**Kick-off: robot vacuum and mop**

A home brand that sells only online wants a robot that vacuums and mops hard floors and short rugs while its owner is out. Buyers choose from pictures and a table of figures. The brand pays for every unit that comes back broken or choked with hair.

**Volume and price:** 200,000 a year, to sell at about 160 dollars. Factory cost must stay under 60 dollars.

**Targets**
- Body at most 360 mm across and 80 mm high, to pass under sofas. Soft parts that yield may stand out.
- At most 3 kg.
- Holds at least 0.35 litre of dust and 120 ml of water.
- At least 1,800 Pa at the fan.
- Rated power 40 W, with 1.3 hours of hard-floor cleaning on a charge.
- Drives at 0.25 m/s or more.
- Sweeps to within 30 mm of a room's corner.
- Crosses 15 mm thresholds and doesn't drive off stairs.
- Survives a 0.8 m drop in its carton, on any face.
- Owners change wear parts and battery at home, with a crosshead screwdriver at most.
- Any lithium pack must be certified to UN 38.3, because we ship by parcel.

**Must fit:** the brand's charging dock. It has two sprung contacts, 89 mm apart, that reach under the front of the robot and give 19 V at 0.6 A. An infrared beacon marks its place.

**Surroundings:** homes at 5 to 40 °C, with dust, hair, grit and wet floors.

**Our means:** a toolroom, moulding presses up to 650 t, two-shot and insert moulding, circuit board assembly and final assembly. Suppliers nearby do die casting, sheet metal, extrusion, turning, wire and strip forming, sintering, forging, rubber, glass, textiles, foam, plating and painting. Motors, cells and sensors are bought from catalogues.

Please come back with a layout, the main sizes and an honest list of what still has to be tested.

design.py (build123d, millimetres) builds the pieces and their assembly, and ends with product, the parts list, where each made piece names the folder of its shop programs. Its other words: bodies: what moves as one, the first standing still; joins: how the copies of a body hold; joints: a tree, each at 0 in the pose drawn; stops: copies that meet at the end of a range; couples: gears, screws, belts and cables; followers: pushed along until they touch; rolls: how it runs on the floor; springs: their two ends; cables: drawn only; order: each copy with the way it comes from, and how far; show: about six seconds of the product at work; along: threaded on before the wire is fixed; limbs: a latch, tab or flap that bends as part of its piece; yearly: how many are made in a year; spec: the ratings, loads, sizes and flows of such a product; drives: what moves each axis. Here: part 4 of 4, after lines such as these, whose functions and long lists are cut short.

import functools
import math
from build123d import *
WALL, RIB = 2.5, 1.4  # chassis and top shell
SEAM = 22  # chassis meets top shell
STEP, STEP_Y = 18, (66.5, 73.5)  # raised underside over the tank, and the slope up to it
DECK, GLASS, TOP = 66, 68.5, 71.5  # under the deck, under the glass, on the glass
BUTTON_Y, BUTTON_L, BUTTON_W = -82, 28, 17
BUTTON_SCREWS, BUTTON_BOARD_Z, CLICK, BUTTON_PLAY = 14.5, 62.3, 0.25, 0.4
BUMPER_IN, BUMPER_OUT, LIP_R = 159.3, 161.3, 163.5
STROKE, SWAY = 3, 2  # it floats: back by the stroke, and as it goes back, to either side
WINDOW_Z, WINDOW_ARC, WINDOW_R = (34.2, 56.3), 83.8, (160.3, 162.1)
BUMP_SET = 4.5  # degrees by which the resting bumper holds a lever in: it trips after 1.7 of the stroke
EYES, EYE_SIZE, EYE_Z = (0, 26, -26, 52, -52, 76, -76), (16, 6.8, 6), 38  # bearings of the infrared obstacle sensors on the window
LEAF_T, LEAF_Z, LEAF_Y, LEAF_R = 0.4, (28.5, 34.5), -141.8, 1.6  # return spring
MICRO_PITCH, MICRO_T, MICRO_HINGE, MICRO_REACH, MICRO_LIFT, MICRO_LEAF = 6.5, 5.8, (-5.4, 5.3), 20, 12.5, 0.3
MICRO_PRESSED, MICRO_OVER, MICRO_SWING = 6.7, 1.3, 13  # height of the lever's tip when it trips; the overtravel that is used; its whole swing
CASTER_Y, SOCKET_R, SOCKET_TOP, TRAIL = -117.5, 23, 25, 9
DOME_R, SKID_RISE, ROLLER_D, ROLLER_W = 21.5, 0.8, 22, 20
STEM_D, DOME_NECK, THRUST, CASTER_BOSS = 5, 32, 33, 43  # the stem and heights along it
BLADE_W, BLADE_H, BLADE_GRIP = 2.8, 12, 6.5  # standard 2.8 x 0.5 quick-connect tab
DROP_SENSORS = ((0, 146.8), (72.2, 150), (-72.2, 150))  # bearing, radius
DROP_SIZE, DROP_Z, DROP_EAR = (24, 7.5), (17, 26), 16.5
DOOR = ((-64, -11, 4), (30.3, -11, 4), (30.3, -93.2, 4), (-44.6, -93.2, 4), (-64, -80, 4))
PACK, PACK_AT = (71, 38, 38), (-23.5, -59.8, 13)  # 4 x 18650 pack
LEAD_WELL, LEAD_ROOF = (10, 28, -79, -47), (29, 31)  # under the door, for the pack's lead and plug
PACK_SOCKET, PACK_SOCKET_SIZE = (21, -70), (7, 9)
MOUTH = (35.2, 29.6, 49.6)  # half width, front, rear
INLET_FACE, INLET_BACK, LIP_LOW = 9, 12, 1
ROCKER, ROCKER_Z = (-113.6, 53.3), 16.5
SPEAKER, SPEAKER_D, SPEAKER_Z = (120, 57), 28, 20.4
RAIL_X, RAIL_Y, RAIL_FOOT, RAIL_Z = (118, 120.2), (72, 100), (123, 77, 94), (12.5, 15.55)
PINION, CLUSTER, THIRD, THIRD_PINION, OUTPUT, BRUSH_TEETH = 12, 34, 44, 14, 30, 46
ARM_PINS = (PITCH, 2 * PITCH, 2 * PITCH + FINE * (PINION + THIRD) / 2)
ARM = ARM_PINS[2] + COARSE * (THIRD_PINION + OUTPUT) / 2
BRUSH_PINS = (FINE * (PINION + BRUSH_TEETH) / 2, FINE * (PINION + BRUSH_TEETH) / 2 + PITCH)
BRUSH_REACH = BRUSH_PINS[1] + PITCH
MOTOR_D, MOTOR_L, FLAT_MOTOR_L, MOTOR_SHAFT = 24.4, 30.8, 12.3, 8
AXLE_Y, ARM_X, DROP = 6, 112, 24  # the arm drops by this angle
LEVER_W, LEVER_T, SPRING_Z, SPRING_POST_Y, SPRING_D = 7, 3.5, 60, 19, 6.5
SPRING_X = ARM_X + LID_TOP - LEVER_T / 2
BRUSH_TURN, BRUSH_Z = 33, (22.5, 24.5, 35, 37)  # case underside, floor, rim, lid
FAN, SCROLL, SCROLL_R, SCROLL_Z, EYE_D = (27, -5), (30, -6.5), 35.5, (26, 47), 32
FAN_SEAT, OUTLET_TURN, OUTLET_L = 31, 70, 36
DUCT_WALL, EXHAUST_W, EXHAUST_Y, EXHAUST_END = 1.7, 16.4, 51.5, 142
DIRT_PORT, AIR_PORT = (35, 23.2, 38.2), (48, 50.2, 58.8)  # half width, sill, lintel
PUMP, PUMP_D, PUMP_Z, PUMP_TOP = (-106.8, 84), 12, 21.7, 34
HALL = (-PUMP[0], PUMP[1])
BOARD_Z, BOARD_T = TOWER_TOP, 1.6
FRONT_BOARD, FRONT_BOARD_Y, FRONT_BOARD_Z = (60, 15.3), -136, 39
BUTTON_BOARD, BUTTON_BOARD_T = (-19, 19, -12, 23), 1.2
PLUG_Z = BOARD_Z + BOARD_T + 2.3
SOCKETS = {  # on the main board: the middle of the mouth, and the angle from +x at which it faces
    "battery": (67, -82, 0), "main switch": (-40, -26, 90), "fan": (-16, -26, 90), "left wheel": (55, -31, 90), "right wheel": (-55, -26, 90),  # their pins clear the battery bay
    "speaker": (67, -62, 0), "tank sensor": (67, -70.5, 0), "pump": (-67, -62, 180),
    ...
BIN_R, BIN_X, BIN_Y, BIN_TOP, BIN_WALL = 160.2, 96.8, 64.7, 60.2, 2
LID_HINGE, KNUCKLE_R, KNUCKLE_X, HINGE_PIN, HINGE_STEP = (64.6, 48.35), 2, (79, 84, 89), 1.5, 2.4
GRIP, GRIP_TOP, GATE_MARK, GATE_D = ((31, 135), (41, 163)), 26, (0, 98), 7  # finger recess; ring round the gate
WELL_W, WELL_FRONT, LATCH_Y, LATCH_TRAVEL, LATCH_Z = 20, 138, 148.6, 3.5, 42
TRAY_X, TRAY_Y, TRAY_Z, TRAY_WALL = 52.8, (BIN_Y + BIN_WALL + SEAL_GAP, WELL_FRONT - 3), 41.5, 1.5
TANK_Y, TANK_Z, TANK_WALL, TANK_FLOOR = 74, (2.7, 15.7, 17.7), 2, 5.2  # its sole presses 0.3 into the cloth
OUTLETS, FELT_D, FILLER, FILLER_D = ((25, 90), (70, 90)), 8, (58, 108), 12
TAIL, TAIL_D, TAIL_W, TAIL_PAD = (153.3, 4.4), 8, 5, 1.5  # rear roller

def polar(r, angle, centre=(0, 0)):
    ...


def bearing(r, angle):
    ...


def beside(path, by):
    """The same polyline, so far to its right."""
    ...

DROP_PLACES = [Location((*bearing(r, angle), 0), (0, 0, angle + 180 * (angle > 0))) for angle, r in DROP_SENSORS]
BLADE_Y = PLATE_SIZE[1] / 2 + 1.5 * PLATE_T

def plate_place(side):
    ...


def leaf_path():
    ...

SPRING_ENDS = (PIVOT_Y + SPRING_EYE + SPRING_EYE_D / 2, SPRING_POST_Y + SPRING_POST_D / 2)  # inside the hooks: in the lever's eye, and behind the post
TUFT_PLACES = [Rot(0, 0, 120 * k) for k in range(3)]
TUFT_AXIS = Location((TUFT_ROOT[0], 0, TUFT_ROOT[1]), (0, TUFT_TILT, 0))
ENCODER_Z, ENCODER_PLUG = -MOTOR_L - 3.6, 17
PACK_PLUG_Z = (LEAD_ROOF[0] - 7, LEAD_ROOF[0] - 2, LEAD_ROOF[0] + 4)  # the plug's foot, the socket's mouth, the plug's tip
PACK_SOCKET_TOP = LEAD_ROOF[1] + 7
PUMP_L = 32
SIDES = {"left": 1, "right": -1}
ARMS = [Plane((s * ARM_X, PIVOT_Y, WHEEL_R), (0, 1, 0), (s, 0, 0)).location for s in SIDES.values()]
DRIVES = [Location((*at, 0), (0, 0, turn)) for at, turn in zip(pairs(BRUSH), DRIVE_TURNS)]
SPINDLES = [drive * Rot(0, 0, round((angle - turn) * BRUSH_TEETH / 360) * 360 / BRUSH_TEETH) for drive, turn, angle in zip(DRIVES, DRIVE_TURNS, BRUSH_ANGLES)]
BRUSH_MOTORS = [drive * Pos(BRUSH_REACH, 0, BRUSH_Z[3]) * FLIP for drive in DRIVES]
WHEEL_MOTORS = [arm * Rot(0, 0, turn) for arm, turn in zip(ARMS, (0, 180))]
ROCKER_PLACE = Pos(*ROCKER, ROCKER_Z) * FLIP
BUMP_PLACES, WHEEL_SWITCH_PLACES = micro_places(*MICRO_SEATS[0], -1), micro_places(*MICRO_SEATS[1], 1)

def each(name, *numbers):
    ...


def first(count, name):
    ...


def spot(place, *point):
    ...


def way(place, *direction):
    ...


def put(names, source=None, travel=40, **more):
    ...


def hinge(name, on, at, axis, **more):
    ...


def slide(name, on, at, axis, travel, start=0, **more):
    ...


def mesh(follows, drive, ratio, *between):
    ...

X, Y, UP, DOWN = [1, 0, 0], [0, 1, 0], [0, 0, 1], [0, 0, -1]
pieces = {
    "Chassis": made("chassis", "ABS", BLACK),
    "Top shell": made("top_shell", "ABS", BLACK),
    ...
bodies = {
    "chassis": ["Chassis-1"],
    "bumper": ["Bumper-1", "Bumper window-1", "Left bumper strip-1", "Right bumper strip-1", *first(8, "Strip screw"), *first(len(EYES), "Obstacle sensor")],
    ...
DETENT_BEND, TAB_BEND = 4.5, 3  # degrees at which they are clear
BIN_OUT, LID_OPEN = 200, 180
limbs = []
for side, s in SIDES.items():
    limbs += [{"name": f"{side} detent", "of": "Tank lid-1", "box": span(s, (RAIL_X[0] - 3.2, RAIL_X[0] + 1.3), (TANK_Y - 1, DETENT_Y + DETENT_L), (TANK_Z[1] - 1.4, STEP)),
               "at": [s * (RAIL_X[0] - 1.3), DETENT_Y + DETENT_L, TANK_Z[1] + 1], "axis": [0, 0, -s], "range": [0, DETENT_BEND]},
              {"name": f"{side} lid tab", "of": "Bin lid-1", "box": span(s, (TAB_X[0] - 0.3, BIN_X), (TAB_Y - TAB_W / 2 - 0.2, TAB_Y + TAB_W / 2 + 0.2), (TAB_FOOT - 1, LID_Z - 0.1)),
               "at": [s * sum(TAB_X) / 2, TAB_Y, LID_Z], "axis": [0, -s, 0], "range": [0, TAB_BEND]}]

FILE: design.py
joints = [
    slide("bumper", "chassis", [0, -BUMPER_IN, SEAM], Y, STROKE),
    hinge("caster", "chassis", [0, CASTER_Y, THRUST], UP),  # stem and collar are fitted with silicone grease
    hinge("caster roller", "caster", [0, CASTER_Y + TRAIL, ROLLER_D / 2], X),
    hinge("fan", "chassis", [*FAN, SCROLL_Z[0]], UP),
    slide("button", "chassis", [0, BUTTON_Y, TOP], DOWN, CLICK, start=-BUTTON_PLAY),
    hinge("main switch", "chassis", spot(ROCKER_PLACE, 0, 0, 1), way(ROCKER_PLACE, 0, 1, 0), range=[0, 20], holds_by=["Main switch-1", "Rocker-1"]),
    slide("bin", "chassis", [0, BIN_Y, 40], Y, BIN_OUT, comes_out=True, after={"latch": LATCH_TRAVEL}, holds_by=["Bin latch-1", "Top shell-1"]),
    slide("latch", "bin", [0, LATCH_Y, LATCH_Z], DOWN, LATCH_TRAVEL),
    hinge("bin lid", "bin", [0, *LID_HINGE], X, range=[0, LID_OPEN], holds_by=["Bin lid-1", "Bin-1"],
          after={"latch": LATCH_TRAVEL, "bin": BIN_OUT, "left lid tab": TAB_BEND, "right lid tab": TAB_BEND}),
    slide("tank", "chassis", [0, RAIL_Y[1], TANK_Z[1]], Y, 40, comes_out=True, holds_by=["Tank lid-1", "Chassis-1"],
          after={"left detent": DETENT_BEND, "right detent": DETENT_BEND}),
    hinge("rear roller", "tank", [0, *TAIL], X),
]
stops = [
    {"joint": "bumper", "at": 0, "between": ["Left bumper strip-1", "Chassis-1"]},
    {"joint": "bumper", "at": STROKE, "between": ["Left bumper strip-1", "Chassis-1"]},
    {"joint": "button", "at": -BUTTON_PLAY, "between": ["Button-1", "Top shell-1"]},
    {"joint": "button", "at": CLICK, "between": ["Tact plunger-1", "Tact switch-1"]},
    {"joint": "latch", "at": 0, "between": ["Latch washer-1", "Bin-1"]},
    {"joint": "latch", "at": LATCH_TRAVEL, "between": ["Bin latch-1", "Bin-1"]},
    {"joint": "bin", "at": 0, "between": ["Bin-1", "Port gasket-1"]},
    {"joint": "bin lid", "at": 0, "between": ["Bin lid-1", "Rim seal-1"]},
    {"joint": "bin lid", "at": LID_OPEN, "between": ["Bin lid-1", "Bin-1"]},
    {"joint": "tank", "at": 0, "between": ["Tank lid-1", "Chassis-1"]},
]
joins = [
    ["Top glass-1", "Top shell-1", "glue"], ["Side window-1", "Top shell-1", "glue"], ["Side window-2", "Top shell-1", "glue"],
    ["Tact switch-1", "Button board-1", "solder"],
    ["Bumper window-1", "Bumper-1", "glue"], ["Caster stem-1", "Caster fork-1", "press"], ["Caster axle-1", "Caster fork-1", "snap"],
    ["Caster clip-1", "Caster stem-1", "snap"], ["Roller half-1", "Roller half-2", "weld"],
    ["Main switch-1", "Chassis-1", "snap"], ["Speaker-1", "Chassis-1", "glue"], ["Tank sensor-1", "Chassis-1", "glue"], ["Air pump-1", "Chassis-1", "glue"],
    ["Pump port-1", "Chassis-1", "press"],
    ["Port gasket-1", "Chassis-1", "glue"], ["Fan gasket-1", "Blower-1", "glue"], ["Exhaust lid-1", "Exhaust duct-1", "weld"],
    ["Duct gasket-1", "Chassis-1", "glue"], ["Tray seal-1", "Filter tray-1", "glue"], ["Lid seal-1", "Bin lid-1", "glue"],
    ["Battery pad-1", "Battery door-1", "glue"], ["Pack socket-1", "Chassis-1", "snap"], ["Pack plug-1", "Pack socket-1", "snap"],
    ["Bin flap-1", "Bin-1", "snap"], ["Filter tray-1", "Bin lid-1", "snap"], ["Filter seal-1", "Filter tray-1", "glue"], ["Rim seal-1", "Bin-1", "glue"],
    ["Outlet gasket-1", "Blower-1", "glue"], ["Tank valve-1", "Tank lid-1", "press"],
    ["Hem hook tape-1", "Tank base-1", "glue"], ["Hem loop tape-1", "Cloth binding-1", "sew"],
    *[[name, "Bin-1", "press"] for name in first(2, "Hinge pin")],
    *[[name, "Bumper window-1", "glue"] for name in first(len(EYES), "Obstacle sensor")],
    *[[f"Receptacle-{n}", f"Charging plate-{n}", "press"] for n in (1, 2)],
    ["Tank lid-1", "Tank base-1", "weld"], ["Fill plug-1", "Tank lid-1", "press"],
    ["Tank magnet-1", "Tank base-1", "glue"], ["Cloth binding-1", "Cloth-1", "sew"],
    *[[name, "Tank base-1", "glue"] for name in first(4, "Felt outlet")],
    *[[name, "Tank base-1", "glue"] for name in first(3, "Hook tape")],
    *[[name, "Cloth-1", "sew"] for name in first(3, "Loop tape")],
    *[[name, "Chassis-1", "stake"] for name in first(2, "Charging plate")],
    *[[name, "Blower-1", "snap"] for name in first(3, "Fan mount")],
    *[[f"Drop sensor-{n}", f"Drop window-{n}", "glue"] for n in (1, 2, 3)],
]
springs = [
    {"copy": "Latch spring-1", "from": ["bin", [0, LATCH_Y, GRIP_TOP + BIN_WALL]], "to": ["latch", [0, LATCH_Y, LATCH_Z]]},
    {"copy": "Bumper spring-1", "from": ["chassis", [0, LEAF_Y, sum(LEAF_Z) / 2]], "to": ["bumper", [*leaf_path()[1], sum(LEAF_Z) / 2]]},
]
drives = [{"joint": "fan", "by": ["Blower-1", "Impeller-1"], "rated": 0.008, "peak": 0.012, "speed": 108000}]
couples, followers, modules = [], [], []

for n, (side, s) in enumerate(SIDES.items(), 1):
    arm, drive, out, inward = ARMS[n - 1], DRIVES[n - 1], [s, 0, 0], [-s, 0, 0]
    case, lid, shaft, hub = f"Gear case-{n}", f"{side.title()} gear lid-1", f"Wheel shaft-{n}", f"Brush hub-{n}"
    pins, screws, tufts = each("Arm pin", 3 * n - 2, 3 * n - 1, 3 * n), each("Case screw", *range(4 * n - 3, 4 * n + 1)), each("Bristle tuft", 3 * n - 2, 3 * n - 1, 3 * n)
    # Wheel: 12:34, 12:34, 12:44 and 14:30 give 63 to 1. Brush: 12:34, 12:34 and 12:46 give 31 to 1.
    train = [f"Motor pinion-{n}", *each("Cluster gear", 2 * n - 1, 2 * n), f"Third gear-{n}", f"Output gear-{n}"]
    stages = [f"{side} {name}" for name in ("wheel motor", "gear 1", "gear 2", "gear 3", "wheel")]
    brush_train = [f"Motor pinion-{n + 2}", *each("Cluster gear", 2 * n + 3, 2 * n + 4), f"Brush spindle-{n}"]
    brush_stages = [f"{side} {name}" for name in ("brush motor", "brush gear 1", "brush gear 2", "brush")]
    bodies[f"{side} arm"] = [case, lid, f"Wheel motor-{n}", f"Wheel bush-{n}", *pins, *screws, *each("Wheel motor screw", 2 * n - 1, 2 * n)]
    bodies.update({name: [gear] for name, gear in zip(stages + brush_stages, train + brush_train)})
    bodies[stages[0]] += [f"Wheel rotor-{n}"]
    bodies[stages[-1]] += [shaft, f"Wheel hub-{n}", f"Tyre-{n}"]
    bodies[brush_stages[0]] += [f"Brush rotor-{n}"]
    bodies[brush_stages[-1]] += [hub, *tufts]
    bodies.update({f"{side} bump switch": [f"Switch lever-{n}"], f"{side} wheel switch": [f"Switch lever-{n + 2}"]})
    joints += [hinge(f"{side} arm", "chassis", spot(arm, 0, 0, 0), [-1, 0, 0], range=[0, DROP], lifted=True, holds_by="load")]  # the robot's weight
    joints += [hinge(name, f"{side} arm", spot(arm, x, 0, 0), X) for name, x in zip(stages, (0, *ARM_PINS, ARM))]
    joints += [hinge(name, "chassis", spot(drive, x, 0, BRUSH_Z[1]), [0, 0, -s]) for name, x in zip(brush_stages, (BRUSH_REACH, *reversed(BRUSH_PINS), 0))]
    for name, place, held in ((f"{side} bump switch", BUMP_PLACES[n - 1], BUMP_SET), (f"{side} wheel switch", WHEEL_SWITCH_PLACES[n - 1], 0)):
        joints += [hinge(name, "chassis", spot(place, *MICRO_HINGE, MICRO_T / 2), way(place, 0, 0, -1), range=[-held, MICRO_SWING - held])]
    followers += [{"joint": f"{side} bump switch", "between": [f"Switch lever-{n}", "Bumper-1"], "toward": -1},
                  {"joint": f"{side} wheel switch", "between": [f"Switch lever-{n + 2}", lid], "toward": -1}]
    stops += [{"joint": f"{side} arm", "at": 0, "between": [case, "Chassis-1"]}, {"joint": f"{side} arm", "at": DROP, "between": [lid, "Chassis-1"]}]
    springs += [{"copy": f"Wheel spring-{n}", "from": [f"{side} arm", [s * SPRING_X, SPRING_ENDS[0], SPRING_Z]],
                 "to": ["chassis", [s * SPRING_X, SPRING_ENDS[1], SPRING_Z]]}]
    for names, gears, ratios in ((stages, train, (CLUSTER / PINION, CLUSTER / PINION, THIRD / PINION, OUTPUT / THIRD_PINION)),
                                 (brush_stages, brush_train, (CLUSTER / PINION, CLUSTER / PINION, BRUSH_TEETH / PINION))):
        couples += [mesh(names[k], names[k + 1], ratios[k], gears[k], gears[k + 1]) for k in reversed(range(len(ratios)))]
    drives += [{"joint": stages[-1], "by": [f"Wheel motor-{n}", f"Wheel rotor-{n}"], "rated": 0.12, "peak": 0.4, "speed": 500},
               {"joint": brush_stages[-1], "by": [f"Brush motor-{n}", f"Brush rotor-{n}"], "rated": 0.027, "peak": 0.08, "speed": 850}]
    joins += [[f"Wheel bush-{n}", case, "press"], [train[0], f"Wheel rotor-{n}", "press"], [train[-1], shaft, "press"], [f"Wheel hub-{n}", shaft, "press"],
              [f"Tyre-{n}", f"Wheel hub-{n}", "overmould"],
              [brush_train[0], f"Brush rotor-{n}", "press"], [hub, brush_train[-1], "snap"], *[[pin, case, "press"] for pin in pins],
              *[[hub, tuft, "overmould"] for tuft in tufts],
              *[[pin, f"Brush {half}-{n}", "press"] for pin in each("Brush pin", 2 * n - 1, 2 * n) for half in ("case", "lid")]]
    modules += [
        {"group": f"{side} wheel", "steps": [put(f"Wheel hub-{n}"), put(f"Tyre-{n}", inward, 20)]},
        {"group": f"{side} module", "steps": [
            put(case), put([f"Wheel bush-{n}", *pins], out, 25), put([f"Wheel motor-{n}", f"Wheel rotor-{n}"], inward, 45),
            put(each("Wheel motor screw", 2 * n - 1, 2 * n), out, 25),
            *[put(name, out) for name in (*train[:4], shaft, train[4], lid)], put(screws, out, 15), put(f"@{side} wheel", inward, 45)]},
        {"group": f"{side} brush motor", "steps": [put(f"Brush lid-{n}"), put([f"Brush motor-{n}", f"Brush rotor-{n}"], UP, 15),
                                                   put(each("Brush motor screw", 2 * n - 1, 2 * n), DOWN, 10), put(brush_train[0], DOWN, 10)]},
        {"group": f"{side} brush drive", "steps": [put(f"Brush case-{n}"), put(each("Brush pin", 2 * n - 1, 2 * n), UP, 20),
                                                   *[put(name, UP, 35) for name in brush_train[:0:-1]], put(f"@{side} brush motor", UP, 15)]},
        {"group": f"{side} brush", "steps": [put(hub), *[put(tuft, way(SPINDLES[n - 1] * place * TUFT_AXIS, 1, 0, 0), 12) for tuft, place in zip(tufts, TUFT_PLACES)]]},
    ]

order = [
    *modules,
    {"group": "caster", "steps": [put("Caster fork-1"), put("Caster stem-1", UP, 12),
                                  {"group": "roller", "steps": [put("Roller half-2"), put("Roller half-1", X, 5), put("Caster axle-1", X, 28)]},
                                  put("@roller", DOWN, 22)]},
    {"group": "blower", "steps": [put(["Blower-1", "Impeller-1"]), put(first(3, "Fan mount"), UP, 15), put(first(3, "Fan sleeve"), UP, 15),
                                  put("Fan gasket-1", UP, 5), put("Outlet gasket-1", [*polar(1, OUTLET_TURN), 0], 5)]},
    {"group": "sensor board", "steps": [put("Sensor board-1"), put(first(2, "Dock hood"), [0, -1, 0], 5), put(first(2, "Hood screw"), Y, 10)]},
    {"group": "exhaust", "steps": [put("Exhaust duct-1"), put("Exhaust lid-1", UP, 5)]},
    {"group": "button board", "steps": [put("Button board-1"), put(["Tact switch-1", "Tact plunger-1"], UP, 5)]},
    {"group": "top", "steps": [put("Top shell-1"), put("Top glass-1", UP, 10), put("Side window-1", X, 10), put("Side window-2", [-1, 0, 0], 10),
                               put("Button-1", DOWN, 50), put("@button board", DOWN, 50), put(first(2, "Button screw"), DOWN, 50)]},
    {"group": "bumper", "steps": [put("Bumper-1"), put("Bumper window-1", [0, -1, 0], 150),
                                  *[put(f"Obstacle sensor-{n}", [*bearing(-1, angle), 0], 20) for n, angle in enumerate(EYES, 1)]]},
    {"group": "door", "steps": [put("Battery door-1"), put("Battery pad-1", UP, 5)]},
    {"group": "filter", "steps": [put("Filter tray-1"), put("Tray seal-1", [0, -1, 0], 5), put("Filter seal-1", UP, 25), put("Filter-1", UP, 25)]},
    {"group": "lid", "steps": [put("Bin lid-1"), put("Lid seal-1", DOWN, 35), put("@filter", DOWN, 35)]},
    {"group": "bin", "steps": [put("Bin-1"), put("Latch spring-1", UP), put("Bin latch-1", UP), put("Latch washer-1", DOWN, 10), put("Latch screw-1", DOWN, 20),
                               put("Bin flap-1", path=[[0, 5, 0], [0, 0, 45]]), put("Rim seal-1", UP, 20), put("@lid", UP, 40),
                               put("Hinge pin-1", X, 20), put("Hinge pin-2", [-1, 0, 0], 20)]},
    {"group": "tank", "steps": [
        put("Tank base-1"), put(first(4, "Felt outlet"), DOWN, 8), put("Tank magnet-1", UP, 8),
        {"group": "rear roller", "steps": [put("Rear roller-1"), put("Roller pin-1", X, 12)]}, put("@rear roller", UP, 20),
        put("Tank lid-1", UP, 15), put(["Fill plug-1", "Tank valve-1"], UP, 8), put([*first(3, "Hook tape"), "Hem hook tape-1"], DOWN, 10),
        {"group": "cloth", "steps": [put("Cloth-1"), put("Cloth binding-1", UP, 5), put([*first(3, "Loop tape"), "Hem loop tape-1"], UP, 10)]},
        put("@cloth", DOWN, 10)]},
    put("Chassis-1"),
    put(first(2, "Charging plate"), way(plate_place(1), 0, 0, -1), 16), put(first(2, "Receptacle"), way(plate_place(1), 0, 0, 1), 50),
    put(["Main switch-1", "Rocker-1", "Switch boot-1"], DOWN, 30),
    put("Pack socket-1", DOWN, 35),
    put("@caster", DOWN), put("Caster clip-1", [-1, 0, 0], 8),
    put(["Speaker-1", "Pump port-1", "Tank sensor-1", *first(3, "Drop window")], UP, 55),
    put(["Air pump-1", *first(3, "Drop sensor"), *first(3, "Sensor screw")], UP, 55),
    put("@left module", DOWN, 60), put("@right module", DOWN, 60),
    put(["Left wheel cover-1", "Right wheel cover-1"], DOWN, 50), put(first(8, "Cover screw"), DOWN, 30),
    *[put([f"Microswitch-{n}", f"Switch lever-{n}"], UP, 50) for n in (1, 2, 3, 4)], put(first(4, "Switch screw"), UP, 50),
    put(first(2, "Wheel spring"), UP, 15),
    put("@left brush drive", UP, 60), put("@right brush drive", UP, 60), put(first(4, "Brush screw"), UP, 55),
    put("Duct gasket-1", UP, 55), put("Inlet duct-1", UP, 60), put("@exhaust", UP, 50), put(first(4, "Duct screw"), UP, 55),
    put("@blower", UP, 60), put(first(3, "Fan screw"), UP, 50),
    put("Fan duct-1", UP, 25), put(each("Duct screw", 5, 6), UP, 30), put("Port gasket-1", Y, 70),
    put("Bumper spring-1", UP, 45), put(first(2, "Spring screw"), UP, 45),
    put("@sensor board", UP, 35), put("Main board-1", UP, 20), put(first(4, "Board screw"), UP, 25),
    put("@bin", Y, 105), put("@top", UP, 55), put(first(8, "Shell screw"), DOWN, 70),
    put("@bumper", [0, -1, 0], 160), put("Left bumper strip-1", DOWN, 25), put("Right bumper strip-1", DOWN, 25), put(first(8, "Strip screw"), DOWN, 30),
    put("Inlet lip-1", DOWN, 15), put(["Inlet frame-1", "Inlet ramp-1"], DOWN, 15), put(first(9, "Inlet screw"), DOWN, 20),
    put("Battery-1", DOWN, 55), put("Pack plug-1", DOWN, 30),
    put("@door", turn={"at": [0, DOOR[0][1], INLET_BACK], "axis": X, "angle": 5}, path=[[0, -2.4, 0], [0, 0, -15]]), put(first(2, "Door screw"), DOWN, 22),
    put(first(2, "Felt washer"), DOWN, 15), put("@left brush", DOWN, 15), put("@right brush", DOWN, 15),
    put("@tank", Y, 90),
]


def cable(d, colour, *corners, first_on="chassis"):
    """Straight runs between the corners, joined by bends of the largest radius up to 6 d that they have room for."""
    points = [Vector(corner) for corner in corners]
    ways = [(b - a).normalized() for a, b in zip(points, points[1:])]
    runs = [(b - a).length for a, b in zip(points, points[1:])]
    turns = [0, *[math.tan(math.radians(a.get_angle(b)) / 2) for a, b in zip(ways, ways[1:])], 0]
    through = [(points[0], ways[0])]
    for k in range(1, len(points) - 1):
        back = turns[k] * min(6 * d, *[0.96 * runs[i] / (turns[i] + turns[i + 1]) for i in (k - 1, k)])
        through += [(points[k] - ways[k - 1] * back, ways[k - 1]), (points[k] + ways[k] * back, ways[k])]
    through += [(points[-1], ways[-1])]
    return {"d": d, "finish": f"{colour} rubber", "through": [[first_on if k < 2 else "chassis", *[[round(v, 3) for v in vector] for vector in pair]] for k, pair in enumerate(through)]}


def plug(name, out=10, aside=0):
    """The way into a socket of the main board."""
    x, y, angle = SOCKETS[name]
    mouth = polar(aside, angle + 90, (x, y))
    return [(*polar(out, angle, mouth), PLUG_Z), (*polar(-2, angle, mouth), PLUG_Z)]


def harness(d, colours, *corners, **more):
    """A wire of each colour, bundled along the corners in one row, or in two if there are more than three; the last run is level."""
    points, wires = [Vector(corner) for corner in reversed(corners)], []
    ways = [(b - a).normalized() for a, b in zip(points, points[1:])]
    rows, pitch = 1 + (len(colours) > 3), 1.1 * d
    for k, colour in enumerate(colours):
        shift = ways[0].cross(Vector(UP)) * pitch * (k // rows - (len(colours) / rows - 1) / 2) + Vector(UP) * pitch * (k % rows - (rows - 1) / 2)
        path = [points[0] + shift]
        for point, a, b in zip(points[1:], ways, ways[1:]):
            mitre = (a + b).normalized()
            path += [point + shift - a * (shift.dot(mitre) / a.dot(mitre))]
            shift -= mitre * 2 * shift.dot(mitre)
        wires += [cable(d, colour, points[-1] + shift, *reversed(path), **more)]
    return wires


def two_wires(d, colour, name, terminals, run, out=10):
    """A wire from each of two terminals; they lie side by side along the run and into the socket."""
    wires = []
    for aside, finish, start in zip((0.55 * d, -0.55 * d), (colour, "black"), terminals):
        path = [start[-1], *run, *plug(name, out)]
        wires += [cable(d, finish, *start, *[(*p, q[2]) for p, q in zip(beside(path, aside), path)][1:])]
    return wires


# Rails. Dock: 19 V, 0.6 A, from the two plates to the logic and to the charger on the main board, which gives 16.8 V, 0.5 A
# while the pack's thermistor (third wire) reads 0 to 45 C. Pack: 14.4 V, 2.8 A at most, through a 4 A fuse and the main switch, which cuts every drive.
# Logic: 3.3 V, 0.8 A, from a step-down converter on the main board. No motor has a brake: the bridges short the wheel motors to stop them.
# Wheel motors: a DRV8870 bridge each, which limits them to 0.53 A, six cores with the Hall encoder. Brush motors, 0.4 A, and air pump, 0.1 A: a low-side switch each, two wires.
# Blower, 1.5 A: its own driver, four cores with PWM and speed. Speaker: a class D amplifier, two wires.
# To inputs of the controller: bump and wheel switches (two wires each), three drop sensors (four cores), tank sensor (three), dock receivers (four),
# button board (four), seven obstacle sensors (a four-core cable each, to one plug a side).
# Lamps of the drop and obstacle sensors, 0.2 A together from the logic rail: one low-side switch, on the second core of each.
PACK_LEAD = (PACK_AT[0] + PACK[0] / 2, LEAD_WELL[3] - 6, PACK_AT[2] + 2)
SENSOR_SOCKET = (SOCKETS["sensors"][0], FRONT_BOARD_Y - BOARD_T - 4.2, FRONT_BOARD_Z + FRONT_BOARD[1] / 2)
BUTTON_SOCKET = (0, BUTTON_Y + BUTTON_BOARD[3] - 1, BUTTON_BOARD_Z + 1.5)
SERVICE_LOOP = ((-23, -55.5, 63.5), (-23, -125, 61), (-31, -125, 61), (-31, -55.5, 59))  # lets the top be lifted and unplugged
LOOP_Z, CORRIDOR = 48, 80  # wires turn back under the board at this height, and pass the wheel wells at this x
CORES, PACK_CORES = ("red", "black", "yellow", "white", "blue", "green"), ("red", "yellow", "black")
rise = lambda x, y, z, to=PLUG_Z: [(x, y, z), (x, y, to)]
cables = [
    *harness(1.6, PACK_CORES, (*PACK_SOCKET, PACK_PLUG_Z[0]), (*PACK_SOCKET, PACK_LEAD[2]), (PACK_SOCKET[0], *PACK_LEAD[1:]), PACK_LEAD),
    *harness(1.6, PACK_CORES, *rise(*PACK_SOCKET, PACK_SOCKET_TOP, 45), (CORRIDOR, SOCKETS["battery"][1], 45), *plug("battery", 13)),
    *harness(1.3, CORES[:4], (FAN[0] - 17, FAN[1], 21), *rise(SOCKETS["fan"][0], FAN[1], 21), plug("fan")[1]),
    *harness(0.8, CORES[:4], SENSOR_SOCKET, (SENSOR_SOCKET[0], -149, SENSOR_SOCKET[2]), *plug("sensors", 11.5)),
    *harness(0.8, CORES[:4], *rise(SOCKETS["nose drop"][0], -DROP_SENSORS[0][1], DROP_Z[1]), plug("nose drop")[1]),
    *harness(0.7, CORES[:4], BUTTON_SOCKET, (0, -55.5, BUTTON_SOCKET[2]), *SERVICE_LOOP, *plug("button", 8.5)),
    *harness(0.8, CORES[:3], *rise(*HALL, STEP + WALL + 3, 52), (HALL[0], 50, 52), (CORRIDOR + 2.4, 44, 52), (CORRIDOR + 2.4, 10, PLUG_Z),
             *plug("tank sensor", CORRIDOR + 2.4 - SOCKETS["tank sensor"][0])),
    *two_wires(0.8, "red", "speaker", [[(SPEAKER[0] + x, SPEAKER[1] + 9, SPEAKER_Z + 3.9), (SPEAKER[0] + x, SPEAKER[1] + 9, 55.5),
                                      (SPEAKER[0] + x, 48 - x / 2, 55.5)] for x in (-1.2, 1.2)], [(CORRIDOR, 48, 55.5), (CORRIDOR, 10, PLUG_Z)], 13),
    *two_wires(1, "red", "pump", [[(PUMP[0] + x, PUMP[1] - 0.8, PUMP_Z + PUMP_L + 1), (PUMP[0] + x, 47 + x / 5, PUMP_Z + PUMP_L + 1)] for x in (-3, 3)],
               [(-CORRIDOR, 47, 54.7), (-CORRIDOR, 10, PLUG_Z)], 13),
    *two_wires(1.6, "red", "main switch", [rise(ROCKER[0] + x, ROCKER[1], ROCKER_Z + 20, 45 - x / 3) for x in (0, 7)], [(-75, ROCKER[1] - 3, 44)], 46),
]
for angle in EYES:  # round the inside of the bumper, over the dock receivers' view
    s, rank = math.copysign(1, angle), round(abs(angle) / EYES[1])
    z, r, socket = 54 + 2 * rank, WINDOW_R[0] - 4.5, plug("left eyes" if s > 0 else "right eyes", 14.5, s * 2 * (rank - 1.5))
    run = [(*bearing(r, s * at), z) for at in range(abs(angle) - 13, 14, -13)]
    cables += [cable(1.6, "black", *rise(*bearing(r, angle), EYE_Z + EYE_SIZE[2], z), *run, *socket, first_on="bumper")]
for n, (side, s) in enumerate(SIDES.items()):
    socket, drop = spot(WHEEL_MOTORS[n], 0, ENCODER_PLUG, ENCODER_Z - 2), spot(DROP_PLACES[n + 1], 0, 0, DROP_Z[1])
    tab = [spot(plate_place(s), 0, BLADE_Y, BLADE_H + z) for z in (6, 16)]
    lift = [spot(WHEEL_SWITCH_PLACES[n], x, -4.2, MICRO_T / 2) for x in (-5.08, 0)]
    bump = [[spot(BUMP_PLACES[n], x, y, MICRO_T / 2) for y in (-5, -12)] for x in (-5.08, 0)]
    brush = [spot(BRUSH_MOTORS[n], x, 0, -FLAT_MOTOR_L - 1.5) for x in (-8, 8)]
    dock, under_dock = plug("dock", 7, s), plug("dock", -8, s)[0]
    cables += [
        *harness(1.1, CORES, *rise(*socket), (socket[0], -10, PLUG_Z), *plug(f"{side} wheel", -10 - SOCKETS[f"{side} wheel"][1]), first_on=f"{side} arm"),
        *harness(0.8, CORES[:4], *rise(*drop), (s * 130, -80, PLUG_Z), *plug(f"{side} drop", 40)),
        cable(1.3, "red" if s > 0 else "black", *tab, (s * 36, -110, LOOP_Z), (*under_dock[:2], LOOP_Z), (*dock[0][:2], LOOP_Z), *dock),
        *two_wires(0.8, "green", f"{side} wheel switch", [rise(*end, 62.5) for end in lift[::s]], [], 30),
    ]
    for end, aside, colour in zip(bump, (-0.55 * s, 0.55 * s), ("white", "black")):
        turn, under = plug(f"{side} bump", 6, aside), plug(f"{side} bump", -7, aside)[0]
        cables += [cable(0.8, colour, *end, (*under[:2], LOOP_Z), (*turn[0][:2], LOOP_Z), *turn)]
    for end, aside, colour in zip(brush, (0.55 * s, -0.55 * s), ("red", "black")):
        turn = plug(f"{side} brush", 20, aside)
        cables += [cable(1, colour, end, (turn[0][0], end[1], end[2]), *turn)]

product = {
    "name": "Robot vacuum and mop",
    "yearly": 200000,
    "pieces": pieces,
    "bodies": bodies,
    "joins": joins,
    "joints": joints,
    "limbs": limbs,
    "stops": stops,
    "couples": couples,
    "followers": followers,
    "springs": springs,
    "drives": drives,
    "cables": cables,
    "rolls": {"along": [0, -1, 0], "wheels": [["left wheel", "Tyre-1"], ["right wheel", "Tyre-2"], ["caster roller", *first(2, "Roller half")]]},
    "order": order,
    "show": [
        {"move": {"button": CLICK}, "seconds": 0.3},
        {"move": {"button": 0}, "light": True, "seconds": 0.3},
        {"move": {"roll": 300, "left brush": 1080, "right brush": 1080, "fan": 3600}, "seconds": 2.2, "steady": True},
        {"move": {"bumper": STROKE}, "seconds": 0.3},
        {"move": {"roll": 150, "bumper": 0, "caster": 180, "left brush": 1620, "right brush": 1620, "fan": 5400}, "seconds": 1.1, "steady": True},
        {"move": {"latch": LATCH_TRAVEL}, "seconds": 0.3},
        {"move": {"bin": 120}, "seconds": 0.8},
        {"move": {"left lid tab": TAB_BEND, "right lid tab": TAB_BEND}, "seconds": 0.2},
        {"move": {"bin lid": 70}, "seconds": 0.7},
    ],
    "spec": {
        "size": [325, 325, 72.4],  # without the brushes
        "grams": 2700, "volts": 14.4, "watts": 40, "run_hours": 1.3,
        "flows": [
            {"of": "air", "in": [0, sum(MOUTH[1:]) / 2, INLET_BACK + 4], "out": [0, BIN_Y + 1, sum(DIRT_PORT[1:]) / 2]},  # from the mouth to the flap of the bin
            {"of": "air", "in": [0, TRAY_Y[0] + 10, sum(AIR_PORT[1:]) / 2], "out": [EXHAUST_END - 2, EXHAUST_Y, sum(SCROLL_Z) / 2]},  # from the filter to the louvres
            {"of": "water", "in": [*FILLER, TANK_FLOOR + 3], "out": [*OUTLETS[0], TANK_FLOOR - 0.4]},  # to a metering hole over its wick
        ],
    },
}
